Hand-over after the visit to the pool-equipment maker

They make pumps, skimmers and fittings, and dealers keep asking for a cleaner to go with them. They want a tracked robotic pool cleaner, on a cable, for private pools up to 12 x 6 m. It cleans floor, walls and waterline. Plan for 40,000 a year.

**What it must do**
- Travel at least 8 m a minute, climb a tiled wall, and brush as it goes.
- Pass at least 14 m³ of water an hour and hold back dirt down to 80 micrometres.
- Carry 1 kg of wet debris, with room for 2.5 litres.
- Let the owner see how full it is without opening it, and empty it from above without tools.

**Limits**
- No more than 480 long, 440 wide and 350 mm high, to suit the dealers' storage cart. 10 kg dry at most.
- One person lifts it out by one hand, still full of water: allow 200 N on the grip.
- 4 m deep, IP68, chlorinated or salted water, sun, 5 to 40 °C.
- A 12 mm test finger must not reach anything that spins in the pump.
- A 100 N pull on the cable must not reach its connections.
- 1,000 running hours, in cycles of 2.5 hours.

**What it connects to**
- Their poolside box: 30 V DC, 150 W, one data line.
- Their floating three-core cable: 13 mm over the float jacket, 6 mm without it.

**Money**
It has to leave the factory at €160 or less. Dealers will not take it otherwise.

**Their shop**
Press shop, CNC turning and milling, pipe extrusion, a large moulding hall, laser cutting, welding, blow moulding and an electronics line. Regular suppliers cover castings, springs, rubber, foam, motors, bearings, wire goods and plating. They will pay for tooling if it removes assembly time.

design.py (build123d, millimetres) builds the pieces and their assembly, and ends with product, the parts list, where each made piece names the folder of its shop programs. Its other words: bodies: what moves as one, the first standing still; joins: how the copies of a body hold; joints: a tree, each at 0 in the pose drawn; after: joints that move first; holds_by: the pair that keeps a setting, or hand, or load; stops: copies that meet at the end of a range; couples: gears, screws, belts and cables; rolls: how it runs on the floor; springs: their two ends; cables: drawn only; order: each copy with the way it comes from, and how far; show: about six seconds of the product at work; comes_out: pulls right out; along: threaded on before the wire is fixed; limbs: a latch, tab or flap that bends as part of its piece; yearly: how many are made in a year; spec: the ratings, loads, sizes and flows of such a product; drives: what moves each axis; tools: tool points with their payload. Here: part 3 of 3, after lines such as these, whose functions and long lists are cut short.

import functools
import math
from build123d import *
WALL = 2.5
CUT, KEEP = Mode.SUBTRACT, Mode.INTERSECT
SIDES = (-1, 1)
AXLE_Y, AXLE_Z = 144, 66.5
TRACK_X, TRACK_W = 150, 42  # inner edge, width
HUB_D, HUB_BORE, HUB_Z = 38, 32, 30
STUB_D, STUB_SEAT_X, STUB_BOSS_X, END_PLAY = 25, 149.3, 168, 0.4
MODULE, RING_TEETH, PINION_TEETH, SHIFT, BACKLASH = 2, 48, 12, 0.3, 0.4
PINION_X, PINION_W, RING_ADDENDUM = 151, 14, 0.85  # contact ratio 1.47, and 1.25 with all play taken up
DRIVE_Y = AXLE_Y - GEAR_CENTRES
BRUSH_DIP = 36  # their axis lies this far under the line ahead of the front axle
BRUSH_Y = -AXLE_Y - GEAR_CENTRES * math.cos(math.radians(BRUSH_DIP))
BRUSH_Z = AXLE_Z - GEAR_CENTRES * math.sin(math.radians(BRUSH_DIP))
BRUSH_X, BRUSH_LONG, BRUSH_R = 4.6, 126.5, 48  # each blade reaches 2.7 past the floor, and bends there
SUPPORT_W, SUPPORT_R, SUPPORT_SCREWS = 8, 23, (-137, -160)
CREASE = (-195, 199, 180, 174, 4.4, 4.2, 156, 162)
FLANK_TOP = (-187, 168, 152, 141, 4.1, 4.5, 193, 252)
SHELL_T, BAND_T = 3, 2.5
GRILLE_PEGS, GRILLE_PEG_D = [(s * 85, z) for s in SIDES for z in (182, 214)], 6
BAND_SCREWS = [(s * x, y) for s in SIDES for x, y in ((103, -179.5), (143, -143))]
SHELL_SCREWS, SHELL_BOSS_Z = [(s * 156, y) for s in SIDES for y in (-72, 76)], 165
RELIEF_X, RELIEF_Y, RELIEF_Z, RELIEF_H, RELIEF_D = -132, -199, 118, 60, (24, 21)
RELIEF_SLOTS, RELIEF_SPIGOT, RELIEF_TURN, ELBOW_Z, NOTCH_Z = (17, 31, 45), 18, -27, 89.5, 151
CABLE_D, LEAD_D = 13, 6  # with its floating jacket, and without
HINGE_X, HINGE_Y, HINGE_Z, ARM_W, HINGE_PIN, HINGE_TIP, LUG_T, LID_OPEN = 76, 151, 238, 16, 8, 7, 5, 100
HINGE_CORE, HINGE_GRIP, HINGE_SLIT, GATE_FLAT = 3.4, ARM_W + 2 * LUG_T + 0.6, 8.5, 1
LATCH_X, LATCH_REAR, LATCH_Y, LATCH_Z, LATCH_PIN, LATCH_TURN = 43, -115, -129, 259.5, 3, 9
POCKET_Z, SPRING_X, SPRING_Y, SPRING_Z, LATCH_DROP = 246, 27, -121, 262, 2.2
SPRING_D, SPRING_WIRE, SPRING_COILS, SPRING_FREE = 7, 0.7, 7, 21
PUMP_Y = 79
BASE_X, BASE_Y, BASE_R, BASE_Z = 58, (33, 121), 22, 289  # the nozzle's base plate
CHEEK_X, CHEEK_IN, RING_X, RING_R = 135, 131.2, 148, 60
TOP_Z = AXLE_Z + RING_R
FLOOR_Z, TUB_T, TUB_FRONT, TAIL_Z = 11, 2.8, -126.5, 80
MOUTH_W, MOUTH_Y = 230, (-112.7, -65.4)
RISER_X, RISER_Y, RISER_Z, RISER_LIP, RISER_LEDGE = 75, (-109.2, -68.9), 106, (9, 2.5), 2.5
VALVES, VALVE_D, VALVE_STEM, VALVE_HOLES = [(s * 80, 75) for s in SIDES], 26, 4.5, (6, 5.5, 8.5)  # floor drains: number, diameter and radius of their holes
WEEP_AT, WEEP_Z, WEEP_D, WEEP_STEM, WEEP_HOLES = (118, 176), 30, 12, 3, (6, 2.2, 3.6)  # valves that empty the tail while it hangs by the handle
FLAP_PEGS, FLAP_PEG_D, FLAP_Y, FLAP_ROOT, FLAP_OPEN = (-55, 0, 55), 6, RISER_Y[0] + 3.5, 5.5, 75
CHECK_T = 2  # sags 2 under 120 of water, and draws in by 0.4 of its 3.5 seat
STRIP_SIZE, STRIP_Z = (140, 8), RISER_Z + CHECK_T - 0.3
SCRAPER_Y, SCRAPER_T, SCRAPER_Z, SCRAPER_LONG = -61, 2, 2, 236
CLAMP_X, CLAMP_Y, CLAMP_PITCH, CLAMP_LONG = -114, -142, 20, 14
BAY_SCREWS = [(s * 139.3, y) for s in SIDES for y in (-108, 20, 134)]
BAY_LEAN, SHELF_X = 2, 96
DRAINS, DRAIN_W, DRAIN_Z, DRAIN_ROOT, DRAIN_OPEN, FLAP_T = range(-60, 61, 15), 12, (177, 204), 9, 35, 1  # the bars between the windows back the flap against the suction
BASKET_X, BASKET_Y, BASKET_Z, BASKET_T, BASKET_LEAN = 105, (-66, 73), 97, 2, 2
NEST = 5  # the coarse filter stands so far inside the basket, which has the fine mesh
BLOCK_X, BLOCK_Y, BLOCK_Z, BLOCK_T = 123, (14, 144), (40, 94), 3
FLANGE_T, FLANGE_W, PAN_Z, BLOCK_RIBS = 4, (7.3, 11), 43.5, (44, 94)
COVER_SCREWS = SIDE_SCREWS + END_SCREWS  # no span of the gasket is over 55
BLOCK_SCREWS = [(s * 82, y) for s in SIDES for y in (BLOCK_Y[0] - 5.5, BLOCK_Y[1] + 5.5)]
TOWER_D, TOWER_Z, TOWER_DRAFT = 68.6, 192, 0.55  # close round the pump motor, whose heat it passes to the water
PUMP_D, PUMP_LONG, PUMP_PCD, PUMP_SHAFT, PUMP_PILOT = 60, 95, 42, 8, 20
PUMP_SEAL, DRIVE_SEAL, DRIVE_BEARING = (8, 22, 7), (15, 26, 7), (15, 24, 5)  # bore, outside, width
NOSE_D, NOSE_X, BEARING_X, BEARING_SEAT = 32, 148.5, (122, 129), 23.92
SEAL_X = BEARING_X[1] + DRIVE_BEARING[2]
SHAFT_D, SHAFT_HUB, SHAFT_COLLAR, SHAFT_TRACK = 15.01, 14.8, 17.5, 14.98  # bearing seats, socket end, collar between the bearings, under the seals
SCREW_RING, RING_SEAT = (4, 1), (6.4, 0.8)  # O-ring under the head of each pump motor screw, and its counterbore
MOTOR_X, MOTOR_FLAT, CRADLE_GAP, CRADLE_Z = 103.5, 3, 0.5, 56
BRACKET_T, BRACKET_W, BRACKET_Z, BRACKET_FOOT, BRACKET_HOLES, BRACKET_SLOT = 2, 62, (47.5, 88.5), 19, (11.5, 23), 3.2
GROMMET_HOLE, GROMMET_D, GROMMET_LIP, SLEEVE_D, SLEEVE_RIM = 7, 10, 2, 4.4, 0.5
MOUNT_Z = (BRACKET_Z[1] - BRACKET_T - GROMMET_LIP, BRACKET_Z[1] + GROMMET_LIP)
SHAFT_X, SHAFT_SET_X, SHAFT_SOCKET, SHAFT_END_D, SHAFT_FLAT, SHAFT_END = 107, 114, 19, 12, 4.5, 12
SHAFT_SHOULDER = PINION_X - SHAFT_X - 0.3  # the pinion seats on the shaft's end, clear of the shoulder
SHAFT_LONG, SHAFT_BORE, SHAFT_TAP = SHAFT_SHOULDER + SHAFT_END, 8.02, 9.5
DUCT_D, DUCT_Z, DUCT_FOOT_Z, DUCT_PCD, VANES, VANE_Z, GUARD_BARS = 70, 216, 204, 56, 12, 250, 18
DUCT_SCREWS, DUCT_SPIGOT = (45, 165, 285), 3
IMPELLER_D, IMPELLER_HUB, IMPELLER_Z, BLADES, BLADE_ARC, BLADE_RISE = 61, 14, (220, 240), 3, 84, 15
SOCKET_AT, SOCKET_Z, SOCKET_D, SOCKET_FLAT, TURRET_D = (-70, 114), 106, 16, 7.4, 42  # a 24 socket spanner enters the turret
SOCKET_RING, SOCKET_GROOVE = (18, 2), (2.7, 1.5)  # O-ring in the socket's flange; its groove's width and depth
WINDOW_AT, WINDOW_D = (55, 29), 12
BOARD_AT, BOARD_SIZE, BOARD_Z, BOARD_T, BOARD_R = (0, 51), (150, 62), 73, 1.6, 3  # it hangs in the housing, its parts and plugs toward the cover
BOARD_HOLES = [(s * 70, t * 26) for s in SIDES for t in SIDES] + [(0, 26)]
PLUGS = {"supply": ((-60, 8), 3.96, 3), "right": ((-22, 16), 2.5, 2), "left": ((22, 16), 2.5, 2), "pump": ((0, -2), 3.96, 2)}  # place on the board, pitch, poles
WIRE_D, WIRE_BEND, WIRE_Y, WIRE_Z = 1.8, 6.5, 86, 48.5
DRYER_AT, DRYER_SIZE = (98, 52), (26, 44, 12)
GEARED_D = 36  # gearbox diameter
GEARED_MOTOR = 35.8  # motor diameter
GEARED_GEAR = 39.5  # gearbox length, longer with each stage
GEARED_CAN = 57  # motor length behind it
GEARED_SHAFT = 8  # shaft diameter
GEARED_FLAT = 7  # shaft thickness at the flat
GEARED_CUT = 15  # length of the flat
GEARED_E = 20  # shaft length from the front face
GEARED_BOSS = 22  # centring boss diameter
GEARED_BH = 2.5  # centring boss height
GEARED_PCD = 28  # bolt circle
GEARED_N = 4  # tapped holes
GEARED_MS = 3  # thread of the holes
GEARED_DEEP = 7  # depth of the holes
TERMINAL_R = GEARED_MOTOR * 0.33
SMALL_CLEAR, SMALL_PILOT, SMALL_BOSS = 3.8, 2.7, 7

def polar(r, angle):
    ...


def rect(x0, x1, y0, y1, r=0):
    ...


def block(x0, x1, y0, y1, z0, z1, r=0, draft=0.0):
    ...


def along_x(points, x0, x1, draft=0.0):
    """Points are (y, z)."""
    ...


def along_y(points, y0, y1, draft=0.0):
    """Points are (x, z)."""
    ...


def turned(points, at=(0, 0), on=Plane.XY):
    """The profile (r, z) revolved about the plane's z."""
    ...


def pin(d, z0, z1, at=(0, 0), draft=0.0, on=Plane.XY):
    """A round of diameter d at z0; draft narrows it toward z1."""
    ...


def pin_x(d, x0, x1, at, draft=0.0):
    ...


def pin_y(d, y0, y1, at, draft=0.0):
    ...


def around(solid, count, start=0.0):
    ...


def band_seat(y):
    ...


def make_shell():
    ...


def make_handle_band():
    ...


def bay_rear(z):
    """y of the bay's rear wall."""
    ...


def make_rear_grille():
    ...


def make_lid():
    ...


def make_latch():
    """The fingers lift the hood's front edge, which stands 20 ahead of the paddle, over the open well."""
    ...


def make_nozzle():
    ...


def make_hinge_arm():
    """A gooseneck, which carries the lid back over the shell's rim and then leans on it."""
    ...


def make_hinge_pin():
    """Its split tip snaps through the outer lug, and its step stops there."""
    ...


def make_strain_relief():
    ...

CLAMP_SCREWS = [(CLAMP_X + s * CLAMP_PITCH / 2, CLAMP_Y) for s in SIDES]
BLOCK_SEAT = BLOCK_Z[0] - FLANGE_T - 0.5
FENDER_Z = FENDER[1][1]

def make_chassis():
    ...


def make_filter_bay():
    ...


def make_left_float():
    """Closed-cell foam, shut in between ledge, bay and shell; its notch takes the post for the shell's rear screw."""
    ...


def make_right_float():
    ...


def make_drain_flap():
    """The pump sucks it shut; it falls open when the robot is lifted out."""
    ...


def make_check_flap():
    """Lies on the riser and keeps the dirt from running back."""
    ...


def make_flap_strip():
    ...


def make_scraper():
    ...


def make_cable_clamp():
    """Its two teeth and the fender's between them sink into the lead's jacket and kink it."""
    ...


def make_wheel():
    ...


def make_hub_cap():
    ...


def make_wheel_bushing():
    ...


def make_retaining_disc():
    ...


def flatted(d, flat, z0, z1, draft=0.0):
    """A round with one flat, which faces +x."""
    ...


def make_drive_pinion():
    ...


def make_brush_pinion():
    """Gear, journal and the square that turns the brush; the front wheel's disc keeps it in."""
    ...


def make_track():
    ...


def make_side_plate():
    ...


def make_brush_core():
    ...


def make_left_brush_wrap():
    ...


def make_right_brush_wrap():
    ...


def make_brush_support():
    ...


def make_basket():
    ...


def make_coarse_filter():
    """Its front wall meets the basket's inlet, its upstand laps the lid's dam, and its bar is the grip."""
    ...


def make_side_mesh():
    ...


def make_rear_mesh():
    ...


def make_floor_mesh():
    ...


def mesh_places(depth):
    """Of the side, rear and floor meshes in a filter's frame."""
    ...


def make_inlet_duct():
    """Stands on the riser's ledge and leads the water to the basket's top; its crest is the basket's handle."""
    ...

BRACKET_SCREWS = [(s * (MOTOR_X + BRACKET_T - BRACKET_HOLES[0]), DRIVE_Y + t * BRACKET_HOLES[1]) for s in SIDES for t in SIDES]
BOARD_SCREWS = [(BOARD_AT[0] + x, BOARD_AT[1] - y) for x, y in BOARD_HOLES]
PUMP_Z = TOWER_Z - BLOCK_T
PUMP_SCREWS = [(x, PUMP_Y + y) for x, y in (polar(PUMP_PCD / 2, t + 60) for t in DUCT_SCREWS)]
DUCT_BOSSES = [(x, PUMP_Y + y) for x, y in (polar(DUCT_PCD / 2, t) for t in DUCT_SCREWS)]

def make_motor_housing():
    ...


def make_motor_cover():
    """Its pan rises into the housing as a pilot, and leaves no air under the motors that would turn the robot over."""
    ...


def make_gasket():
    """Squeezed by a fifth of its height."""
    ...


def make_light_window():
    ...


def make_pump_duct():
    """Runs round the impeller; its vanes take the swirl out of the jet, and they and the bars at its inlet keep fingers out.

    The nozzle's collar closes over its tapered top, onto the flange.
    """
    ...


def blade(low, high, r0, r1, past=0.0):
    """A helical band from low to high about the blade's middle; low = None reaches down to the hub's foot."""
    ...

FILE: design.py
@functools.cache
def make_impeller():
    z0, z1 = IMPELLER_Z
    with BuildPart() as impeller:
        add(pin(IMPELLER_HUB + 0.4, z0, z1, draft=0.5))
        add(around(blade(-1.1, 1.1, IMPELLER_HUB / 2 - 1, IMPELLER_D / 2), BLADES))
        add([flatted(PUMP_SHAFT + 0.35, MOTOR_FLAT + 0.18, z0, z1 - WALL, 0.5), pin(4.4, z1 - 3, z1)], mode=CUT)
    return impeller.part


def shaft_steps():
    """Along the output shaft: where the inner seat, the collar, the outer seat, the seals' track and its lead-in begin."""
    inner, outer = (x - SHAFT_X for x in BEARING_X)
    return inner - 0.5, inner + DRIVE_BEARING[2], outer, outer + DRIVE_BEARING[2], SHAFT_SHOULDER - 2.2


@functools.cache
def make_output_shaft():
    """Runs in two bearings of its own, which take the tooth force; the gear motor hangs in its socket. The seals go on last, over its lead-in."""
    r, end, bore, shoulder = SHAFT_D / 2, SHAFT_END_D / 2, SHAFT_BORE / 2, SHAFT_SHOULDER
    hub, collar, track = SHAFT_HUB / 2, SHAFT_COLLAR / 2, SHAFT_TRACK / 2
    a, b, c, d, e = shaft_steps()
    with BuildPart() as shaft:
        add(turned([(bore + 0.5, 0), (hub - 0.5, 0), (hub, 0.5), (hub, a - 0.5), (r, a), (r, b), (collar, b), (collar, c), (r, c), (r, d), (track, d), (track, e), (track - 0.8, shoulder),
                    (end, shoulder), (end, SHAFT_LONG - 0.5), (end - 0.5, SHAFT_LONG),
                    (2, SHAFT_LONG), (2, SHAFT_LONG - SHAFT_TAP), (1.65, SHAFT_LONG - SHAFT_TAP), (1.65, SHAFT_LONG - SHAFT_TAP - 1.5), (0, SHAFT_LONG - SHAFT_TAP - 2.1),
                    (0, SHAFT_SOCKET + 2), (bore - 0.1, SHAFT_SOCKET + 0.6), (bore - 0.1, SHAFT_SOCKET), (bore, SHAFT_SOCKET), (bore, 0.5)]))
        add(block(SHAFT_FLAT, r, -r, r, shoulder, shoulder + SHAFT_END), mode=CUT)
        add(pin_x(4, 0, r + 1, (0, SHAFT_SET_X - SHAFT_X)), mode=CUT)  # tapped M4, as is the end
    return shaft.part


@functools.cache
def make_motor_bracket():
    """The gear motor's torque arm: it hangs in two grommets, so that the output shaft alone centres the motor. Its own +z points along the foot, over the gearbox."""
    low, high, t = BRACKET_Z[0] - AXLE_Z, BRACKET_Z[1] - AXLE_Z, BRACKET_T
    with BuildPart() as bracket:
        add(along_x([(low, 0), (high, 0, 2 * t), (high, BRACKET_FOOT), (high - t, BRACKET_FOOT), (high - t, t, t), (low, t)], -BRACKET_W / 2, BRACKET_W / 2))
        Hole(GEARED_BOSS / 2 + 0.05, 10)
        with BuildSketch():
            with PolarLocations(GEARED_PCD / 2 - 2, GEARED_N, 45):
                SlotCenterToCenter(4, BRACKET_SLOT)
        extrude(amount=t, mode=CUT)
        add([pin_y(GROMMET_HOLE, high - 3, high + 1, (s * BRACKET_HOLES[1], BRACKET_HOLES[0])) for s in SIDES], mode=CUT)
    return bracket.part


def make_control_board():
    with BuildPart() as board:
        with BuildSketch():
            RectangleRounded(*BOARD_SIZE, BOARD_R)
            with Locations(*BOARD_HOLES):
                Circle(SMALL_CLEAR / 2, mode=CUT)
        extrude(amount=BOARD_T)
    return board.part


def make_latch_spring():
    with BuildPart() as spring:
        with BuildSketch():
            Circle(SPRING_D / 2)
            Circle(SPRING_D / 2 - SPRING_WIRE, mode=CUT)
        extrude(amount=SPRING_Z - POCKET_Z)
    return spring.part


# ---- Bought parts

@functools.cache
def make_screw(d, long, head, high, point):
    """Pan head with a cross recess; a thread-forming screw has a point."""
    tip = [(0, -long), (0.1 * d, -long), (d / 2, 0.8 * d - long)] if point else [(0, -long), (0.39 * d, -long), (d / 2, 0.12 * d - long)]
    with BuildPart() as screw:
        add(turned(tip + [(d / 2, 0), (head / 2, 0), (head / 2, high, 0.5 * high), (0, high)]))
        add(around(along_y([(-0.1 * d, 0.3 * high), (0.1 * d, 0.3 * high), (0.55 * d, high + 0.1), (-0.55 * d, high + 0.1)], -0.1 * d, 0.1 * d), 4)[:2], mode=CUT)
    return screw.part


def make_ring(bore, outside, wide):
    """One ring of a ball bearing"""
    with BuildPart() as part:
        with BuildSketch():
            Circle(outside / 2)
            Circle(bore / 2, mode=CUT)
        extrude(amount=wide)
    return part.part


def make_o_ring(bore, cord):
    with BuildPart() as part:
        Torus((bore + cord) / 2, cord / 2)
    return part.part

def make_grommet():
    r, hole, out, high = SLEEVE_D / 2, GROMMET_HOLE / 2, GROMMET_D / 2, MOUNT_Z[1] - MOUNT_Z[0]
    with BuildPart() as grommet:
        add(turned([(r, 0), (out, 0, 0.8), (out, GROMMET_LIP), (hole, GROMMET_LIP), (hole, high - GROMMET_LIP), (out, high - GROMMET_LIP), (out, high, 0.8), (r, high)]))
    return grommet.part


def make_grommet_sleeve():
    """The screw clamps this, not the rubber."""
    r, bore, high = SLEEVE_D / 2, 1.8, MOUNT_Z[1] - MOUNT_Z[0]
    with BuildPart() as sleeve:
        add(turned([(bore, -SLEEVE_RIM), (GROMMET_D / 2 - 0.5, -SLEEVE_RIM), (GROMMET_D / 2 - 0.5, 0), (r, 0), (r, high), (bore, high)]))
    return sleeve.part


def make_drain_valve(d=VALVE_D, rod=VALVE_STEM):
    """The pump sucks it shut; out of the water it opens and empties the tub."""
    r, stem = d / 2, rod / 2
    with BuildPart() as valve:
        add(turned([(0, -1.8), (stem + 1, -1.6), (r, -0.5), (r, 0), (stem, 0), (stem, TUB_T), (stem + 0.7, TUB_T), (stem - 0.7, TUB_T + 3.5), (0, TUB_T + 3.5)]))
    return valve.part


def make_pin(d, long):
    with BuildPart() as part:
        Cylinder(d / 2, long, align=(Align.CENTER, Align.CENTER, Align.MIN))
        chamfer(part.edges().filter_by(GeomType.CIRCLE), d / 10)
    return part.part


def make_set_screw():
    with BuildPart() as screw:
        add(turned([(0, -4), (1.55, -4), (2, -3.5), (2, 0), (0, 0)]))
        with BuildSketch():
            RegularPolygon(1, 6, major_radius=False)
        extrude(amount=-1.5, mode=CUT)
    return screw.part


@functools.cache
def make_lip_seal(bore, outside, w):
    """Its sprung lip faces +z, the water."""
    r, h = bore / 2, (outside - bore) / 2
    case = [(0.93, 0), (1, 0.1), (1, 0.9), (0.93, 1), (0.76, 1), (0.72, 0.95), (0.72, 0.28)]
    lip = [(0.3, 0.28), (0.25, 0.42), (0.3, 0.56), (0.41, 0.66), (0.36, 0.88), (0.3, 0.95), (0.23, 0.95), (0, 0.72), (0.205, 0.28), (0.22, 0)]
    with BuildPart() as seal:
        add(turned([(r + a * h, b * w) for a, b in case] + [(r + a * w, b * w) for a, b in lip]))
    return seal.part


GEARBOX_HOLES = [polar(GEARED_PCD / 2, t) for t in (45, 135, 225, 315)]


def make_geared_gearbox():
    with BuildPart() as box:
        with Locations((0, 0, -GEARED_GEAR / 2)):
            Cylinder(GEARED_D / 2, GEARED_GEAR)
        chamfer(box.edges(), 0.4)
        with BuildSketch(Plane.XY.offset(-GEARED_DEEP - 1), Plane.XY.offset(2 - GEARED_GEAR)):
            Circle(GEARED_D / 2)
            Circle(GEARED_D / 2 - 0.4, mode=Mode.SUBTRACT)
        extrude(amount=0.5, mode=Mode.SUBTRACT)  # joints of front cover, ring gear and motor flange
        with Locations((0, 0, GEARED_BH / 2)):
            Cylinder(GEARED_BOSS / 2, GEARED_BH)
        with PolarLocations(GEARED_PCD / 2, GEARED_N, 45):
            Cylinder(GEARED_MS / 2, 2 * GEARED_DEEP, mode=Mode.SUBTRACT)
        Cylinder(GEARED_SHAFT / 2 + 0.1, 2 * GEARED_DEEP, mode=Mode.SUBTRACT)
    return box.part


def make_geared_motor():
    end = -GEARED_GEAR - GEARED_CAN
    with BuildPart() as motor:
        with Locations((0, 0, end + GEARED_CAN / 2)):
            Cylinder(GEARED_MOTOR / 2, GEARED_CAN)
        fillet(motor.edges().group_by(Axis.Z)[0], GEARED_MOTOR * 0.03)
        with Locations((0, 0, end + GEARED_CAN * 0.45)):
            Cylinder(GEARED_MOTOR / 2 + 0.08, GEARED_CAN * 0.6)  # flux ring rolled round the can
        with Locations((0, 0, end - 1)):
            Cylinder(GEARED_MOTOR * 0.16, 2)  # rear bearing
        with Locations(*[(s * TERMINAL_R, 0, end - 2.5) for s in SIDES]):
            Box(0.5, GEARED_MOTOR * 0.09, 7)  # terminals
    return motor.part


def make_geared_shaft():
    with BuildPart() as shaft:
        with Locations((0, 0, (GEARED_E - GEARED_DEEP) / 2)):
            Cylinder(GEARED_SHAFT / 2, GEARED_E + GEARED_DEEP)
        chamfer(shaft.edges().group_by(Axis.Z)[-1], 0.4)
        with Locations((GEARED_FLAT, 0, GEARED_E - GEARED_CUT / 2)):
            Box(GEARED_SHAFT, GEARED_SHAFT, GEARED_CUT, mode=Mode.SUBTRACT)  # the flat
    return shaft.part


PUMP_HOLES = [(x, y - PUMP_Y) for x, y in PUMP_SCREWS]
PUMP_SHAFT_TOP = IMPELLER_Z[1] - WALL - PUMP_Z


@functools.cache
def make_pump_motor():
    """Can, end shields with their two ball bearings, and brush gear."""
    r, bore = PUMP_D / 2, 21.5
    with BuildPart() as motor:
        add(turned([(0, -PUMP_LONG - 3), (12, -PUMP_LONG - 3, 1), (12, -PUMP_LONG), (r - 0.5, -PUMP_LONG, 2), (r - 0.5, 16 - PUMP_LONG), (r, 16 - PUMP_LONG), (r, -9), (r - 0.5, -9), (r - 0.5, 0, 0.6),
                    (PUMP_PILOT / 2, 0), (PUMP_PILOT / 2, 1.8), (PUMP_SHAFT / 2 + 0.05, 1.8), (PUMP_SHAFT / 2 + 0.05, -10), (bore, -10), (bore, 12 - PUMP_LONG), (PUMP_SHAFT / 2 + 0.05, 12 - PUMP_LONG),
                    (PUMP_SHAFT / 2 + 0.05, 2 - PUMP_LONG), (0, 2 - PUMP_LONG)]))
        add([pin(4, -8, 0, at) for at in PUMP_HOLES], mode=CUT)
        add([block(x - 2.4, x + 2.4, -18.4, -17.6, -PUMP_LONG - 6, 1 - PUMP_LONG) for x in (-8, 8)])  # terminals
    return motor.part


@functools.cache
def make_pump_rotor():
    """Armature and commutator on a stainless shaft, with a flat and a tapped end for the impeller."""
    r = PUMP_SHAFT / 2
    with BuildPart() as rotor:
        add(turned([(0, 2.3 - PUMP_LONG), (r, 2.3 - PUMP_LONG), (r, 13 - PUMP_LONG), (10, 13 - PUMP_LONG), (10, 25 - PUMP_LONG), (17, 27 - PUMP_LONG), (20.7, 33 - PUMP_LONG), (20.7, -17), (16, -11), (r, -11),
                    (r, PUMP_SHAFT_TOP - 0.8), (r - 0.5, PUMP_SHAFT_TOP), (0, PUMP_SHAFT_TOP)]))
        add([block(MOTOR_FLAT, 6, -6, 6, IMPELLER_Z[0] - 1 - PUMP_Z, 60), pin(4, PUMP_SHAFT_TOP - 11, PUMP_SHAFT_TOP)], mode=CUT)
    return rotor.part


def make_cable_socket():
    """Panel socket with a flat on its M16 x 1.5 shank and an O-ring in its flange; a key clocks the plug."""
    inner, (wide, deep) = SOCKET_RING[0] / 2 - 0.1, SOCKET_GROOVE
    with BuildPart() as socket:
        add(turned([(0, -13), (SOCKET_D / 2, -13), (SOCKET_D / 2, 0), (13, 0), (13, 3.5, 0.5), (9, 3.5), (9, 12), (6, 12), (6, 2), (0, 2)]))
        add([turned(rect(inner, inner + wide, 0, deep)), block(SOCKET_FLAT, SOCKET_D, -SOCKET_D, SOCKET_D, -13, 0)], mode=CUT)
        add(block(5, 6.5, -1, 1, 2, 11))
    return socket.part


def make_socket_nut():
    with BuildPart() as nut:
        with BuildSketch():
            RegularPolygon(12, 6, major_radius=False)
            Circle(SOCKET_D / 2, mode=CUT)
        extrude(amount=8)
    return nut.part


PLUG_TOP = 42


def make_cable_plug():
    with BuildPart() as plug:
        add(turned([(0, 2), (6, 2), (6, 12), (9, 12), (9, 4), (11, 4), (11, 20, 1), (8.5, 20), (8, 34), (5.5, PLUG_TOP), (LEAD_D / 2, PLUG_TOP), (LEAD_D / 2, PLUG_TOP - 10), (0, PLUG_TOP - 10)]))
        add(block(4.9, 6.5, -1.1, 1.1, 1, 11.5), mode=CUT)
    return plug.part


def make_desiccant_bag():
    with BuildPart() as bag:
        Box(*DRYER_SIZE, align=(Align.CENTER, Align.CENTER, Align.MIN))
        fillet(bag.edges(), 3)
    return bag.part


# ---- Assembly. The robot's right side is -x: its copies come first.

def outward(side, x, y, z, spin=0.0):
    """A piece's z points out of that side; spin turns its x from +y toward +z."""
    return Plane((side * x, y, z), (0, *polar(1, spin)), (side, 0, 0)).location


def upright(at, z):
    return Location((*at, z))


def hanging(at, z):
    return Location((*at, z), (180, 0, 0))


def on_drive(x, spin=-90, at=(0, 0)):
    return [outward(s, x, DRIVE_Y + at[0], AXLE_Z + at[1], spin) for s in SIDES]


def on_axles(x=TRACK_X, spin=None):
    return [outward(s, x, t * AXLE_Y, AXLE_Z, BRUSH_DIP * (t < 0) if spin is None else spin) for s in SIDES for t in SIDES]


def on_brush(side, x):
    return outward(side, x, BRUSH_Y, BRUSH_Z, BRUSH_DIP + 2 * 360 / PINION_TEETH)


HERE = Location()
PUMP_AT, PUMP_TURN = (0, PUMP_Y), Rot(0, 0, DUCT_SCREWS[0] + 180 / BLADES - BLADE_ARC / 2)
FLAP_Z = GRILLE_PEGS[-1][1]

if __name__ == "__main__":
    screw, small, short = make_screw(4.2, 16, 8, 3.5, True), make_screw(3.5, 13, 6.6, 2.9, True), make_screw(3.5, 9.5, 6.6, 2.9, True)
    m4, m3 = make_screw(4, 10, 8, 3.1, False), make_screw(3, 8, 5.6, 2.4, False)
    coarse, fine = mesh_places(NEST), mesh_places(0)
    assembly = Compound(children=[
        HERE * make_chassis(),  # Chassis-1
        HERE * make_filter_bay(),  # Filter bay-1
        HERE * make_shell(),  # Shell-1
        HERE * make_handle_band(),  # Handle band-1
        HERE * make_rear_grille(),  # Rear grille-1
        Location((0, bay_rear(FLAP_Z) + FLAP_T, FLAP_Z), (90 + BAY_LEAN, 0, 0)) * make_drain_flap(),  # Drain flap-1
        Location((0, FLAP_Y, RISER_Z)) * make_check_flap(),  # Check flap-1
        *[upright(at, FLOOR_Z) * make_drain_valve() for at in VALVES],  # Drain valve
        *[upright((s * WEEP_AT[0], WEEP_AT[1]), WEEP_Z) * make_drain_valve(WEEP_D, WEEP_STEM) for s in SIDES],  # Tail valve
        Location((0, FLAP_Y, STRIP_Z)) * make_flap_strip(),  # Flap strip-1
        *[upright((x, FLAP_Y), STRIP_Z + WALL) * short for x in FLAP_PEGS],  # Flap screw
        Location((0, SCRAPER_Y + SCRAPER_T / 2, (FLOOR_Z + SCRAPER_Z) / 2), (90, 0, 0)) * make_scraper(),  # Scraper-1
        HERE * make_right_float(),  # Right float-1
        HERE * make_left_float(),  # Left float-1
        Location((RELIEF_X, RELIEF_Y, RELIEF_Z)) * make_strain_relief(),  # Strain relief-1
        Location((CLAMP_X, CLAMP_Y, FENDER_Z)) * make_cable_clamp(),  # Cable clamp-1
        HERE * make_lid(),  # Lid-1
        HERE * make_nozzle(),  # Nozzle-1
        HERE * make_latch(),  # Latch-1
        *[Location((s * HINGE_X, 0, 0)) * make_hinge_arm() for s in SIDES],  # Hinge arm
        *[outward(s, HINGE_X - HINGE_GRIP / 2, HINGE_Y, HINGE_Z) * make_hinge_pin() for s in SIDES],  # Hinge pin
        *[outward(s, LATCH_X - 5.5, LATCH_Y, LATCH_Z) * make_pin(LATCH_PIN, 12) for s in SIDES],  # Latch pin
        *[Location((s * SPRING_X, SPRING_Y, POCKET_Z)) * make_latch_spring() for s in SIDES],  # Latch spring
        HERE * make_basket(),  # Basket-1
        HERE * make_inlet_duct(),  # Inlet duct-1
        HERE * make_coarse_filter(),  # Coarse filter-1
        *[place * make_side_mesh() for place in coarse[0]],  # Coarse side mesh
        *[place * make_rear_mesh() for place in coarse[1]],  # Coarse rear mesh
        coarse[2] * make_floor_mesh(),  # Coarse floor mesh-1
        *[place * make_side_mesh() for place in fine[0]],  # Fine side mesh
        *[place * make_rear_mesh() for place in fine[1]],  # Fine rear mesh
        fine[2] * make_floor_mesh(),  # Fine floor mesh-1
        *[outward(s, TRACK_X, 0, AXLE_Z) * make_track() for s in SIDES],  # Track
        *[outward(s, TRACK_X, 0, AXLE_Z) * make_side_plate() for s in SIDES],  # Side plate
        *[place * make_wheel() for place in on_axles()],  # Wheel
        *[place * make_hub_cap() for place in on_axles()],  # Hub cap
        *[place * make_wheel_bushing() for place in on_axles(spin=45)],  # Wheel bushing
        *[place * make_retaining_disc() for place in on_axles()],  # Retaining disc
        *[place * screw for place in on_axles(STUB_BOSS_X + WALL)],  # Wheel screw
        HERE * make_brush_support(),  # Brush support-1
        *[on_brush(s, BRUSH_X) * make_brush_core() for s in SIDES],  # Brush core
        on_brush(-1, BRUSH_X) * make_right_brush_wrap(),  # Right brush wrap-1
        on_brush(1, BRUSH_X) * make_left_brush_wrap(),  # Left brush wrap-1
        *[on_brush(s, PINION_X) * make_brush_pinion() for s in SIDES],  # Brush pinion
        HERE * make_motor_housing(),  # Motor housing-1
        HERE * make_motor_cover(),  # Motor cover-1
        HERE * make_gasket(),  # Gasket-1
        upright(WINDOW_AT, BLOCK_Z[1]) * make_light_window(),  # Light window-1
        hanging(BOARD_AT, BOARD_Z) * make_control_board(),  # Control board-1
        upright(DRYER_AT, PAN_Z + BLOCK_T) * make_desiccant_bag(),  # Desiccant bag-1
        upright(SOCKET_AT, SOCKET_Z) * make_cable_socket(),  # Cable socket-1
        upright(SOCKET_AT, SOCKET_Z + SOCKET_GROOVE[1] / 2) * make_o_ring(*SOCKET_RING),  # Socket O-ring-1
        upright(SOCKET_AT, SOCKET_Z - BLOCK_T - 8) * make_socket_nut(),  # Socket nut-1
        upright(SOCKET_AT, SOCKET_Z) * make_cable_plug(),  # Cable plug-1
        *[place * make_geared_gearbox() for place in on_drive(MOTOR_X)],  # Gearbox
        *[outward(s, MOTOR_X, DRIVE_Y, AXLE_Z, 45 + 45 * s) * make_geared_motor() for s in SIDES],  # Track motor
        *[place * make_geared_shaft() for place in on_drive(MOTOR_X)],  # Gear motor shaft
        *[outward(-s, -MOTOR_X - BRACKET_T, DRIVE_Y, AXLE_Z, 90 + 90 * s) * make_motor_bracket() for s in SIDES],  # Motor bracket
        *[outward(s, MOTOR_X + BRACKET_T, DRIVE_Y + y, AXLE_Z + z) * m3 for s in SIDES for y, z in GEARBOX_HOLES],  # Gear motor screw, nylon patch
        *[upright(at, MOUNT_Z[0]) * make_grommet() for at in BRACKET_SCREWS],  # Mount grommet
        *[upright(at, MOUNT_Z[0]) * make_grommet_sleeve() for at in BRACKET_SCREWS],  # Mount sleeve
        *[hanging(at, MOUNT_Z[0] - SLEEVE_RIM) * make_screw(3.5, 16, 6.6, 2.9, True) for at in BRACKET_SCREWS],  # Bracket screw
        *[place * make_output_shaft() for place in on_drive(SHAFT_X)],  # Output shaft
        *[hanging((s * SHAFT_SET_X, DRIVE_Y), AXLE_Z - MOTOR_FLAT - 4) * make_set_screw() for s in SIDES],  # Set screw, nylon patch
        *[place * make_ring(DRIVE_BEARING[0], 17.9, DRIVE_BEARING[2]) for x in BEARING_X for place in on_drive(x)],  # Bearing inner ring
        *[place * make_ring(18, *DRIVE_BEARING[1:]) for x in BEARING_X for place in on_drive(x)],  # Bearing outer ring
        *[place * make_lip_seal(*DRIVE_SEAL) for k in (0, 1) for place in on_drive(SEAL_X + k * DRIVE_SEAL[2])],  # Drive seal
        *[place * make_drive_pinion() for place in on_drive(PINION_X)],  # Drive pinion
        *[place * m4 for place in on_drive(PINION_X + PINION_W)],  # Pinion screw, thread lock
        upright(PUMP_AT, PUMP_Z) * make_pump_motor(),  # Pump motor-1
        upright(PUMP_AT, PUMP_Z) * PUMP_TURN * make_pump_rotor(),  # Pump rotor-1
        *[upright(PUMP_AT, TOWER_Z + 1 + k * PUMP_SEAL[2]) * make_lip_seal(*PUMP_SEAL) for k in (0, 1)],  # Pump seal
        *[upright(at, TOWER_Z - RING_SEAT[1] / 2) * make_o_ring(*SCREW_RING) for at in PUMP_SCREWS],  # Screw O-ring
        *[upright(at, TOWER_Z) * m4 for at in PUMP_SCREWS],  # Pump motor screw, nylon patch
        upright(PUMP_AT, 0) * PUMP_TURN * make_impeller(),  # Impeller-1
        upright(PUMP_AT, IMPELLER_Z[1]) * m4,  # Impeller screw, thread lock-1
        upright(PUMP_AT, 0) * make_pump_duct(),  # Pump duct-1
        *[upright(at, DUCT_FOOT_Z + WALL) * small for at in DUCT_BOSSES],  # Duct screw
        *[hanging(at, BOARD_Z - BOARD_T) * short for at in BOARD_SCREWS],  # Board screw
        *[hanging(at, BLOCK_SEAT) * small for at in COVER_SCREWS],  # Cover screw
        *[upright(at, BLOCK_Z[0] + FLANGE_T) * make_screw(4.2, 19, 8, 3.5, True) for at in BLOCK_SCREWS],  # Block screw
        *[upright(at, FENDER_Z + 3) * small for at in CLAMP_SCREWS],  # Clamp screw
        *[upright((0, y), FENDER_Z) * small for y in SUPPORT_SCREWS],  # Support screw
        *[upright(at, TOP_Z + WALL) * screw for at in BAY_SCREWS],  # Bay screw
        *[hanging(at, SHELL_BOSS_Z - WALL) * screw for at in SHELL_SCREWS],  # Shell screw
        *[hanging((x, y), band_seat(y) - SHELL_T) * screw for x, y in BAND_SCREWS],  # Band screw
    ])


# ---- The product

def made(name, material, finish, folder=None, **more):
    return {name: {"folder": folder or name.lower().replace(" ", "_"), "material": material, "finish": finish, **more}}


def bought(names, what, material="stainless steel 316", finish="stainless steel", **more):
    return {name: {"bought": what, "material": material, "finish": finish, **more} for name in names.split("; ")}


def tapped(d, pitch, start, end, male=False):
    return {"male": male, "d": d, "pitch": pitch, "from": list(start), "to": list(end)}


def copies(name, count, first=1):
    return [f"{name}-{k}" for k in range(first, first + count)]


def put(what, way=None, travel=30, **more):
    step = {"put": what if isinstance(what, list) else [what], **more}
    return {**step, "from": list(way), "travel": travel} if way else step


UP, DOWN, FRONT, REAR = (0, 0, 1), (0, 0, -1), (0, -1, 0), (0, 1, 0)
GREY, BLACK, BLUE, WHITE = "#8b878d plastic", "#26272a plastic", "#10aee6 plastic", "white plastic"
GEAR_MOTOR = "planetary gear motor 36 mm, 24 V, 110 rpm, 1.5 N m, suppressed"
PUMP_MOTOR = "brushed DC motor 60 mm, 24 V, 2800 rpm, 0.25 N m, 75 W, 4.1 A, suppressed, thermal cut-out, stainless shaft, hardened and polished under the seals"
CONNECTOR = "sealed connector IP68, 3 poles, 60 V, 8 A"
HANDS = [(1, "right", -1), (2, "left", 1)]  # copy number, name, side
MESH_UM = {"Coarse": 150, "Fine": 60}
MESHES = {grade: [*copies(f"{grade} side mesh", 2), *copies(f"{grade} rear mesh", 2), f"{grade} floor mesh-1"] for grade in MESH_UM}
RATIO = RING_TEETH / PINION_TEETH


def side_bodies(k, hand):
    return {f"{hand} front wheel": [f"Wheel-{2 * k - 1}", f"Hub cap-{2 * k - 1}"], f"{hand} rear wheel": [f"Wheel-{2 * k}", f"Hub cap-{2 * k}"],
            f"{hand} pinion": [f"{name}-{k}" for name in ("Gear motor shaft", "Output shaft", "Set screw, nylon patch", "Bearing inner ring", "Drive pinion", "Pinion screw, thread lock")]
            + [f"Bearing inner ring-{k + 2}"],
            f"{hand} brush": [f"Brush core-{k}", f"Brush pinion-{k}", f"{hand.capitalize()} brush wrap-1"]}


def side_joints(hand, s):
    x = s * (TRACK_X + HUB_Z / 2)
    return [{"name": f"{hand} {name}", "type": "hinge", "on": "frame", "moves": f"{hand} {body}", "at": at, "axis": [1, 0, 0]}
            for name, body, at in (("track", "rear wheel", [x, AXLE_Y, AXLE_Z]), ("front wheel", "front wheel", [x, -AXLE_Y, AXLE_Z]),
                                   ("pinion", "pinion", [s * BEARING_X[1], DRIVE_Y, AXLE_Z]), ("brush", "brush", [s * CHEEK_X, BRUSH_Y, BRUSH_Z]))]


def side_couples(k, hand):
    return [{"follows": f"{hand} pinion", "drive": f"{hand} track", "ratio": RATIO, "between": [f"Drive pinion-{k}", f"Wheel-{2 * k}"]},
            {"follows": f"{hand} front wheel", "drive": f"{hand} track", "between": [f"Wheel-{2 * k - 1}", f"Wheel-{2 * k}"], "belt": f"Track-{k}"},
            {"follows": f"{hand} brush", "drive": f"{hand} front wheel", "ratio": RATIO, "between": [f"Brush pinion-{k}", f"Wheel-{2 * k - 1}"]}]


def side_joins(k, hand):
    return [[f"Hub cap-{n}", f"Wheel-{n}", "snap"] for n in (2 * k - 1, 2 * k)] + [
        [f"Side plate-{k}", "Chassis-1", "snap"], [f"{hand.capitalize()} brush wrap-1", f"Brush core-{k}", "press"],
        [f"Hinge arm-{k}", "Lid-1", "weld"], [f"Hinge pin-{k}", "Filter bay-1", "snap"], [f"Latch pin-{k}", "Latch-1", "press"],
        *[join for n in (k, k + 2) for join in ([f"Bearing outer ring-{n}", "Motor housing-1", "press"], [f"Bearing inner ring-{n}", f"Output shaft-{k}", "press"])],
        *[[grommet, f"Motor bracket-{k}", "snap"] for grommet in copies("Mount grommet", 2, 2 * k - 1)], [f"Drain valve-{k}", "Chassis-1", "snap"], [f"Tail valve-{k}", "Chassis-1", "snap"],
        [f"Drive seal-{k}", "Motor housing-1", "press"], [f"Drive seal-{k + 2}", "Motor housing-1", "press"], [f"Pump seal-{k}", "Motor housing-1", "press"]]


def drive_steps(k, hand, s):
    out, mounts = (s, 0, 0), lambda name: copies(name, 2, 2 * k - 1)
    bearing = lambda n: [f"Bearing outer ring-{n}", f"Bearing inner ring-{n}"]
    return [{"group": f"{hand} arm", "steps": [put(f"Motor bracket-{k}"), put(mounts("Mount grommet"), UP), put(mounts("Mount sleeve"), DOWN)]},
            {"group": f"{hand} drive", "steps": [put([f"Gearbox-{k}", f"Track motor-{k}", f"Gear motor shaft-{k}"]), put(f"@{hand} arm", out, 45), put(copies("Gear motor screw, nylon patch", 4, 4 * k - 3), out)]},
            put(f"@{hand} drive", path=[[-4.5 * s, 0, 0], [0, 0, -70]]), put(mounts("Bracket screw"), DOWN, 60),
            {"group": f"{hand} shaft", "steps": [put(f"Output shaft-{k}"), put(bearing(k), (-s, 0, 0)), put(bearing(k + 2), out, 45)]},
            put(f"@{hand} shaft", out, 50), put(f"Set screw, nylon patch-{k}", DOWN, 40), put(f"Drive seal-{k}", out, 40), put(f"Drive seal-{k + 2}", out, 40)]


def gear_steps(k, s):
    out = (s, 0, 0)
    return [put(f"Drive pinion-{k}", out, 45), put(f"Pinion screw, thread lock-{k}", out, 45), put(f"Brush pinion-{k}", out, 80),
            *[put(copies(name, 2, 2 * k - 1), out, 50) for name in ("Wheel bushing", "Wheel", "Retaining disc", "Wheel screw", "Hub cap")],
            put(f"Track-{k}", in_place="wound"), put(f"Side plate-{k}", out, 75)]


def run(d, finish, *points):
    return {"d": d, "finish": finish, "through": [["frame", list(at), list(way)] for at, way in points]}


def pad(plug, pole):
    """Where a wire meets its pole of a plug on the board."""
    (x, y), pitch, poles = PLUGS[plug]
    return BOARD_AT[0] + x + (pole - (poles + 1) / 2) * pitch, BOARD_AT[1] - y, BOARD_Z - BOARD_T


def wire(colour, plug, pole, *points):
    """Down out of its plug and back under the board, with slack to plug it in."""
    x, y, z = pad(plug, pole)
    return run(WIRE_D, f"{colour} plastic", ((x, y, z), DOWN), ((x, y, WIRE_Z + WIRE_BEND), DOWN), ((x, y + WIRE_BEND, WIRE_Z), REAR), *points)


def rising(x):
    """Up between the board and the track motors."""
    return ((x, WIRE_Y - WIRE_BEND, WIRE_Z), REAR), ((x, WIRE_Y, WIRE_Z + WIRE_BEND), UP)


def supply_wire(colour, pole):
    """Over the right track motor, into the socket."""
    x, low = SOCKET_AT[0] + 3.5 * (pole - 2), SOCKET_Z - 13
    return wire(colour, "supply", pole, *rising(x), ((x, WIRE_Y, low - 2 * WIRE_BEND), UP), ((x, WIRE_Y + WIRE_BEND, low - WIRE_BEND), REAR),
                ((x, SOCKET_AT[1] - WIRE_BEND, low - WIRE_BEND), REAR), ((x, SOCKET_AT[1], low), UP))


def pump_wire(colour, pole, side):
    x, z = 8 * side, PUMP_Z - PUMP_LONG - 5
    return wire(colour, "pump", pole, *rising(x), ((x, WIRE_Y, z - 2 * WIRE_BEND - 2), UP), ((x, WIRE_Y - WIRE_BEND, z - WIRE_BEND - 2), FRONT),
                ((x, PUMP_Y - 18 + WIRE_BEND, z - WIRE_BEND - 2), FRONT), ((x, PUMP_Y - 18, z), UP))


TERMINAL_X = MOTOR_X - GEARED_GEAR - GEARED_CAN - 4
LEAD_Z, LEAD_X, LEAD_BEND = FENDER_Z + LEAD_D / 2, -118, 3 * LEAD_D + 0.5
LEAD_WAY = (*polar(1, 90 + RELIEF_TURN), 0)
GRIP_AT, HANG = [0, FLANK_TOP[0], CREASE[6] + 20], 17  # by its handle it hangs so many degrees off plumb

product = {
    "name": "Tracked robotic pool cleaner",
    "yearly": 40000,
    "pieces": {
        **made("Chassis", "PP-GF30", BLACK), **made("Filter bay", "PP-GF30", BLACK), **made("Shell", "ASA", GREY), **made("Handle band", "ASA", GREY), **made("Rear grille", "ASA", BLACK),
        **made("Drain flap", "rubber EPDM", "black rubber"), **made("Check flap", "silicone", "grey rubber"), **made("Scraper", "rubber EPDM", "black rubber"),
        **made("Flap strip", "PP-GF30", BLACK), **made("Right float", "foam", "black foam"), **made("Left float", "foam", "black foam"),
        **made("Strain relief", "TPU", BLACK), **made("Cable clamp", "PP-GF30", BLACK),
        **made("Lid", "PC", "clear"), **made("Hinge arm", "PC", "clear"), **made("Hinge pin", "acetal (POM)", BLACK),
        **made("Nozzle", "ASA", BLUE), **made("Latch", "ASA", BLUE), **made("Latch spring", "stainless steel 316", "stainless steel"),
        **made("Basket", "PP", BLACK), **made("Inlet duct", "PP", BLACK), **made("Coarse filter", "PP", BLACK),
        **{name: entry for grade in MESHES for where in ("side", "rear", "floor") for name, entry in made(f"{grade} {where} mesh", "PET", "#d8d8d4 plastic", f"{where}_mesh", mesh_um=MESH_UM[grade]).items()},
        **made("Track", "TPU", "#2b2c2e plastic"), **made("Side plate", "PP", "#45474a plastic"), **made("Wheel", "PP-GF30", "#1b1c1e plastic"), **made("Hub cap", "PP", "#45474a plastic"),
        **made("Wheel bushing", "acetal (POM)", WHITE), **made("Retaining disc", "acetal (POM)", BLACK), **made("Drive pinion", "acetal (POM)", WHITE), **made("Brush pinion", "acetal (POM)", WHITE),
        **made("Brush support", "acetal (POM)", BLACK), **made("Brush core", "PP", BLACK), **made("Right brush wrap", "TPE", "#c3c7cb plastic"), **made("Left brush wrap", "TPE", "#c3c7cb plastic"),
        **made("Motor housing", "PC-ABS", BLACK), **made("Motor cover", "PC-ABS", BLACK), **made("Gasket", "rubber EPDM", "black rubber"), **made("Light window", "PC", "clear"),
        **made("Pump duct", "PP-GF30", BLACK), **made("Impeller", "PP-GF30", WHITE), **made("Motor bracket", "galvanised steel DX51D", "zinc steel"), **made("Control board", "FR4", "green plastic"),
        **made("Output shaft", "stainless steel 316", "stainless steel", threads=[
            tapped(4, 0.7, (0, 0, SHAFT_LONG), (0, 0, SHAFT_LONG - SHAFT_TAP)), tapped(4, 0.7, (SHAFT_HUB / 2, 0, SHAFT_SET_X - SHAFT_X), (GEARED_SHAFT / 2, 0, SHAFT_SET_X - SHAFT_X))]),
        **bought("Track motor", GEAR_MOTOR, "zinc steel", "grey zinc steel", grams=215),
        **bought("Gearbox", GEAR_MOTOR, "steel and zinc", "steel", grams=181.7, threads=[tapped(3, 0.5, (*at, 0), (*at, -7)) for at in GEARBOX_HOLES]),
        **bought("Gear motor shaft", GEAR_MOTOR, "steel C45", "steel", grams=11),
        **bought("Pump motor", PUMP_MOTOR, "zinc steel", "zinc steel", grams=690, threads=[tapped(4, 0.7, (*at, 0), (*at, -8)) for at in PUMP_HOLES]),
        **bought("Pump rotor", PUMP_MOTOR, grams=410, threads=[tapped(4, 0.7, (0, 0, PUMP_SHAFT_TOP), (0, 0, PUMP_SHAFT_TOP - 11))]),
        **bought("Drive seal", "rotary shaft seal 15 x 26 x 7, type A, nbr, stainless spring, packed with grease", "rubber", "black rubber", grams=5.5),
        **bought("Pump seal", "rotary shaft seal 8 x 22 x 7, pressure type with a short lip, 3 bar at 3000 rpm, nbr, stainless spring, packed with grease", "rubber", "black rubber", grams=4.5),
        "Bearing inner ring": {"bought": "BEARING 6802"}, "Bearing outer ring": {"bought": "BEARING 6802"}, "Screw O-ring": {"bought": "ORING 4x1", "material": "rubber EPDM"},
        "Socket O-ring": {"bought": "ORING 18x2", "material": "rubber EPDM"},
        **bought("Mount grommet", "anti-vibration grommet for a 7 mm hole, 7 x 4.4, 2 mm panel, 40 Shore A", "rubber EPDM", "black rubber", grams=0.4),
        **bought("Mount sleeve", "flanged spacer sleeve 3.6 x 4.4 x 6, rim 9", "brass C260", "brass", grams=0.5),
        **bought("Drain valve", "umbrella valve 26 mm for a 4.5 mm hole, no preload", "silicone", "black rubber", grams=0.7),
        **bought("Tail valve", "umbrella valve 12 mm for a 3 mm hole, no preload", "silicone", "black rubber", grams=0.2),
        **bought("Cable socket", CONNECTOR + ", panel socket", "PA6-GF30", BLACK, grams=12, threads=[tapped(SOCKET_D, 1.5, (0, 0, 0), (0, 0, -13), True), tapped(18, 1, (0, 0, 4), (0, 0, 12), True)]),
        **bought("Cable plug", CONNECTOR + ", cable plug", "PA6-GF30", WHITE, grams=20, threads=[tapped(18, 1, (0, 0, 4), (0, 0, 12))]),
        **bought("Socket nut", "ISO4035 M16x1.5"), **bought("Desiccant bag", "silica gel bag 10 g", "fabric", WHITE, grams=11),

        **bought("Wheel screw; Bay screw; Shell screw; Band screw", "TAPPING 4.2x16"), **bought("Block screw", "TAPPING 4.2x19"),
        **bought("Duct screw; Cover screw; Clamp screw; Support screw", "TAPPING 3.5x13"), **bought("Board screw; Flap screw", "TAPPING 3.5x9.5"), **bought("Bracket screw", "TAPPING 3.5x16"),
        **bought("Pinion screw, thread lock; Impeller screw, thread lock; Pump motor screw, nylon patch", "ISO7045 M4x10"),
        **bought("Gear motor screw, nylon patch", "ISO7045 M3x8"), **bought("Set screw, nylon patch", "ISO4026 M4x4"),
        **bought("Latch pin", "grooved pin 3 x 12, half-length taper grooves, ISO 8745", grams=0.7),
    },
    "bodies": {
        "frame": ["Chassis-1"],
        **{name: body for k, hand, s in HANDS for name, body in side_bodies(k, hand).items()},
        "impeller": ["Pump rotor-1", "Impeller-1", "Impeller screw, thread lock-1"],
        "lid": ["Lid-1", "Nozzle-1", *copies("Hinge arm", 2), *copies("Latch spring", 2)],
        "latch": ["Latch-1", *copies("Latch pin", 2)],
        "filters": ["Basket-1", "Inlet duct-1", "Coarse filter-1", *MESHES["Coarse"], *MESHES["Fine"]],
    },
    "joins": [
        *[join for k, hand, s in HANDS for join in side_joins(k, hand)],
        ["Rear grille-1", "Filter bay-1", "snap"], ["Nozzle-1", "Lid-1", "snap"], ["Scraper-1", "Chassis-1", "press"], ["Strain relief-1", "Chassis-1", "press"],
        ["Light window-1", "Motor housing-1", "weld"], ["Inlet duct-1", "Basket-1", "weld"], ["Coarse filter-1", "Basket-1", "rests"],
        ["Desiccant bag-1", "Motor cover-1", "press"],  # the soft bag is only tucked into its pocket, under a rib of the housing
        *[["Basket-1", name, "overmould"] for name in MESHES["Fine"]], *[["Coarse filter-1", name, "overmould"] for name in MESHES["Coarse"]],
    ],
    "joints": [
        *[joint for k, hand, s in HANDS for joint in side_joints(hand, s)],
        {"name": "impeller", "type": "hinge", "on": "frame", "moves": "impeller", "at": [0, PUMP_Y, PUMP_Z], "axis": [0, 0, -1]},  # clockwise from above, its blades lift the water
        # The latch is pulled only to free the lid; it then springs back, and its slope lets the lid shut by a push
        {"name": "lid", "type": "hinge", "on": "frame", "moves": "lid", "at": [0, HINGE_Y, HINGE_Z], "axis": [-1, 0, 0], "range": [0, LID_OPEN], "after": {"latch": LATCH_TURN}, "holds_by": "hand"},
        {"name": "latch", "type": "hinge", "on": "lid", "moves": "latch", "at": [0, LATCH_Y, LATCH_Z], "axis": [-1, 0, 0], "range": [0, LATCH_TURN]},
        {"name": "filters", "type": "slide", "on": "frame", "moves": "filters", "at": [0, 0, BASKET_Z], "axis": [0, 0, 1], "range": [0, 200], "after": {"latch": LATCH_TURN, "lid": LID_OPEN}, "comes_out": True, "holds_by": "hand"},
    ],
    "stops": [{"joint": "lid", "at": LID_OPEN, "between": ["Hinge arm-1", "Shell-1"]}, {"joint": "lid", "at": 0, "between": ["Lid-1", "Shell-1"]},
              {"joint": "latch", "at": LATCH_TURN, "between": ["Latch-1", "Lid-1"]}, {"joint": "latch", "at": 0, "between": ["Latch-1", "Lid-1"]}],
    "limbs": [{"name": "check flap", "of": "Check flap-1", "box": [[-RISER_X - 1, FLAP_ROOT, -1], [RISER_X + 1, 45, CHECK_T + 1]],
               "at": [0, FLAP_Y + FLAP_ROOT, RISER_Z + CHECK_T / 2], "axis": [1, 0, 0], "range": [0, FLAP_OPEN]},
              {"name": "drain flap", "of": "Drain flap-1", "box": [[-GRILLE_PEGS[-1][0], -50, -1], [GRILLE_PEGS[-1][0], -DRAIN_ROOT, FLAP_T + 1]],
               "at": [0, bay_rear(FLAP_Z - DRAIN_ROOT) + FLAP_T / 2, FLAP_Z - DRAIN_ROOT], "axis": [1, 0, 0], "range": [0, DRAIN_OPEN]}],
    "couples": [couple for k, hand, s in HANDS for couple in side_couples(k, hand)],
    "springs": [{"copy": f"Latch spring-{k}", "from": ["lid", [s * SPRING_X, SPRING_Y, POCKET_Z]], "to": ["latch", [s * SPRING_X, SPRING_Y, SPRING_Z]]} for k, hand, s in HANDS],
    "rolls": {"along": [0, -1, 0], "wheels": [[f"{hand} track", f"Wheel-{2 * k}"] for k, hand, s in HANDS]},
    "drives": [
        *[{"joint": f"{hand} track", "by": [f"Track motor-{k}", f"Gear motor shaft-{k}"], "rated": 3, "peak": 5.4, "speed": 150} for k, hand, s in HANDS],
        {"joint": "impeller", "by": ["Pump motor-1", "Pump rotor-1"], "rated": 0.25, "peak": 0.25, "speed": 16800},
    ],
    "tools": [{"on": "Basket-1", "at": [0, 0, BASKET_Z + BASKET_T], "payload_kg": 1}],
    # Supply: 30 V DC, 6 A, from the poolside box through the floating cable (plus and minus 1.5 mm2, data), plug and socket to J1; the box cuts it on stop, overload or a short.
    # With all three drives at their ratings the box gives 4.9 A, 147 W, and the limits below keep them there.
    # On the board: fuse 6.3 A as the box's back-up, reverse and surge diodes; rails 30 V 6 A (bridges and pump), 5 V 0.6 A (step-down converter: gate driver,
    # comparators, filter light) and 3.3 V 0.1 A (regulator: controller, motion sensor, shunt amplifiers).
    # Right and left track motor: a DRV8871 bridge each, pulsed to 24 V, 0.8 A rated and limited to 1.36 A, the peak, on J2 and J3, two wires each.
    # A shunt in the bridges' common return lets the controller hold both to 1.6 A together while the pump runs.
    # Pump motor: a low-side MOSFET with freewheel diode and shunt, pulsed to 24 V, 4.1 A rated, on J4, two wires; a comparator limits it to 4.1 A from its start,
    # and a pull-down keeps it off while the controller is in reset. The shunt tells water from air.
    # Data: the box pulls the line up to 30 V, a MOSFET at each end pulls it down, and a comparator reads it against 18 V, far above the 1.3 V that the minus core drops.
    "cables": [
        run(CABLE_D, "#9b9b96 plastic", ((RELIEF_X, RELIEF_Y, LEAD_Z + LEAD_BEND), UP), ((RELIEF_X, RELIEF_Y, RELIEF_Z + RELIEF_H - 4), UP), ((-141, -160, 243), (-0.18, 0.62, 0.76)),
            ((-160, -108, 302), (-0.27, 0.63, 0.73)), ((-200, -28, 398), (-0.31, 0.6, 0.73))),
        run(LEAD_D, "#9b9b96 plastic", ((RELIEF_X, RELIEF_Y, LEAD_Z + LEAD_BEND), DOWN), ((RELIEF_X + LEAD_BEND * LEAD_WAY[0], RELIEF_Y + LEAD_BEND * LEAD_WAY[1], LEAD_Z), LEAD_WAY),
            ((CLAMP_X, CLAMP_Y - 6, LEAD_Z), REAR), ((CLAMP_X, TUB_FRONT + 8, LEAD_Z), REAR), ((LEAD_X, 10, LEAD_Z), REAR), ((LEAD_X, 85, 150), (0, 0.55, 0.83)),
            ((-94, 110, 192), (0.95, 0.3, 0)), ((*SOCKET_AT, 166), DOWN), ((*SOCKET_AT, SOCKET_Z + PLUG_TOP - 10), DOWN)),
        supply_wire("white", 1), supply_wire("black", 2), supply_wire("red", 3),
        wire("red", "right", 1, ((-14, 78, WIRE_Z), (0.3, 0.95, 0)), ((-TERMINAL_X, DRIVE_Y - TERMINAL_R, AXLE_Z), UP)),
        wire("black", "right", 2, ((-TERMINAL_X, 96, WIRE_Z), REAR), ((-TERMINAL_X, DRIVE_Y + TERMINAL_R, AXLE_Z), UP)),
        wire("red", "left", 1, ((TERMINAL_X, 92, WIRE_Z), REAR), ((TERMINAL_X, DRIVE_Y, AXLE_Z - TERMINAL_R), UP)),
        wire("black", "left", 2, ((14, 76, WIRE_Z), (-0.3, 0.95, 0)), ((TERMINAL_X, 90, 62), UP), ((TERMINAL_X, DRIVE_Y, AXLE_Z + TERMINAL_R), REAR)),
        pump_wire("red", 1, -1), pump_wire("black", 2, 1),
    ],
    "order": [
        put("Chassis-1"), put("Scraper-1", DOWN), put(copies("Drain valve", len(VALVES)), DOWN), put(copies("Tail valve", 2), DOWN), put("Check flap-1", UP), put("Flap strip-1", UP), put(copies("Flap screw", len(FLAP_PEGS)), UP),
        {"group": "motor block", "steps": [
            put("Motor housing-1"), put("Light window-1", UP), put("Pump seal-1", UP), put("Pump seal-2", UP), put(["Pump motor-1", "Pump rotor-1"], DOWN, 210),
            put(copies("Screw O-ring", 3), UP, 60), put(copies("Pump motor screw, nylon patch", 3), UP, 60), put("Socket O-ring-1", UP), put("Cable socket-1", UP), put("Socket nut-1", DOWN, 70),
            *[step for k, hand, s in HANDS for step in drive_steps(k, hand, s)],
            put("Control board-1", DOWN, 50), put(copies("Board screw", len(BOARD_HOLES)), DOWN, 50),  # its four plugs go on now, in the open housing
            {"group": "cover", "steps": [put("Motor cover-1"), put("Gasket-1", UP), put("Desiccant bag-1", UP)]},
            put("@cover", DOWN), put(copies("Cover screw", len(COVER_SCREWS)), DOWN),
            put("Impeller-1", UP), put("Impeller screw, thread lock-1", UP), put("Pump duct-1", UP, 50), put(copies("Duct screw", 3), UP, 80)]},
        put("@motor block", UP, 120), put(copies("Block screw", 4), UP, 100),
        *[{"group": f"{hand} roller", "steps": [put(f"Brush core-{k}"), put(f"{hand.capitalize()} brush wrap-1", in_place="wound")]} for k, hand, s in HANDS],
        {"group": "brushes", "steps": [put("Brush support-1"), *[put(f"@{hand} roller", (s, 0, 0)) for k, hand, s in HANDS]]},
        put("@brushes", DOWN, 110), put(copies("Support screw", 2), UP),
        put("Strain relief-1", UP), put("Cable plug-1", UP), put("Cable clamp-1", UP), put(copies("Clamp screw", 2), UP),
        put("Filter bay-1", UP, 200), put(copies("Bay screw", len(BAY_SCREWS)), UP, 140), put(["Right float-1", "Left float-1"], UP, 130),
        {"group": "hood", "steps": [put("Shell-1"), put("Handle band-1", UP, 130), put(copies("Band screw", 4), DOWN, 90)]},
        put("@hood", UP, 190), put(copies("Shell screw", 4), DOWN, 40),
        # Each filter frame is moulded round its meshes
        {"group": "basket", "steps": [put(MESHES["Fine"]), put("Basket-1", DOWN, 170), put("Inlet duct-1", FRONT)]}, put("@basket", UP, 200),
        {"group": "insert", "steps": [put(MESHES["Coarse"]), put("Coarse filter-1", DOWN, 170)]}, put("@insert", UP, 200),
        {"group": "lid", "steps": [put("Lid-1"), put(copies("Hinge arm", 2), DOWN, 80), put(copies("Latch spring", 2), UP), put("Latch-1", path=[[0, 0, 3.5], [0, -50, 0]]),
                                   *[put(f"Latch pin-{k}", path=[[14 * s, 0, 0], [0, 0, -60]]) for k, hand, s in HANDS]]},
        put("@lid", path=[[0, -15, 0], [0, 0, 110]]), put("Nozzle-1", UP),
        *[put(f"Hinge pin-{k}", path=[[-31 * s, 0, 0], [0, 0, -48], [0, 70, 0]]) for k, hand, s in HANDS],
        {"group": "drain", "steps": [put("Rear grille-1"), put("Drain flap-1", FRONT)]}, put("@drain", REAR, 60),
        *[step for k, hand, s in HANDS for step in gear_steps(k, s)],
    ],
    "show": [
        {"move": {"roll": 280, "impeller": 1800}, "seconds": 1.7, "steady": True}, {"move": {"roll": 120, "impeller": 2880}, "seconds": 1, "steady": True},
        {"move": {"latch": LATCH_TURN}, "seconds": 0.4}, {"move": {"lid": LID_OPEN}, "seconds": 1.2}, {"move": {"filters": 170}, "seconds": 1}, {"move": {"filters": 0}, "seconds": 0.8},
        {"move": {"lid": 0}, "seconds": 1}, {"move": {"latch": 0}, "seconds": 0.3},
    ],
    "spec": {"size": [430, 400, 300], "grams": 8000, "volts": 30, "watts": 150, "ip": 68, "depth_m": 4, "use": "outdoor, wet", "celsius": [5, 40], "rpm": 2800,
             "loads": [{"on": "Handle band-1", "newtons": 130, "way": list(UP), "at": GRIP_AT},  # picked up from its tracks
                       {"on": "Handle band-1", "newtons": 200, "way": [0, *polar(1, 180 - HANG)], "at": GRIP_AT},  # lifted out nose up, full of water
                       {"in": "Motor housing-1", "bar": 0.4}],  # 4 m of water, which presses from outside
             "flows": [{"of": "water", "bar": 0.1, "in": [0, sum(MOUTH_Y) / 2, FLOOR_Z + 6], "out": [0, PUMP_Y + 10, BASE_Z + 4], "open": {"check flap": FLAP_OPEN}, "bore": 6}]},
}
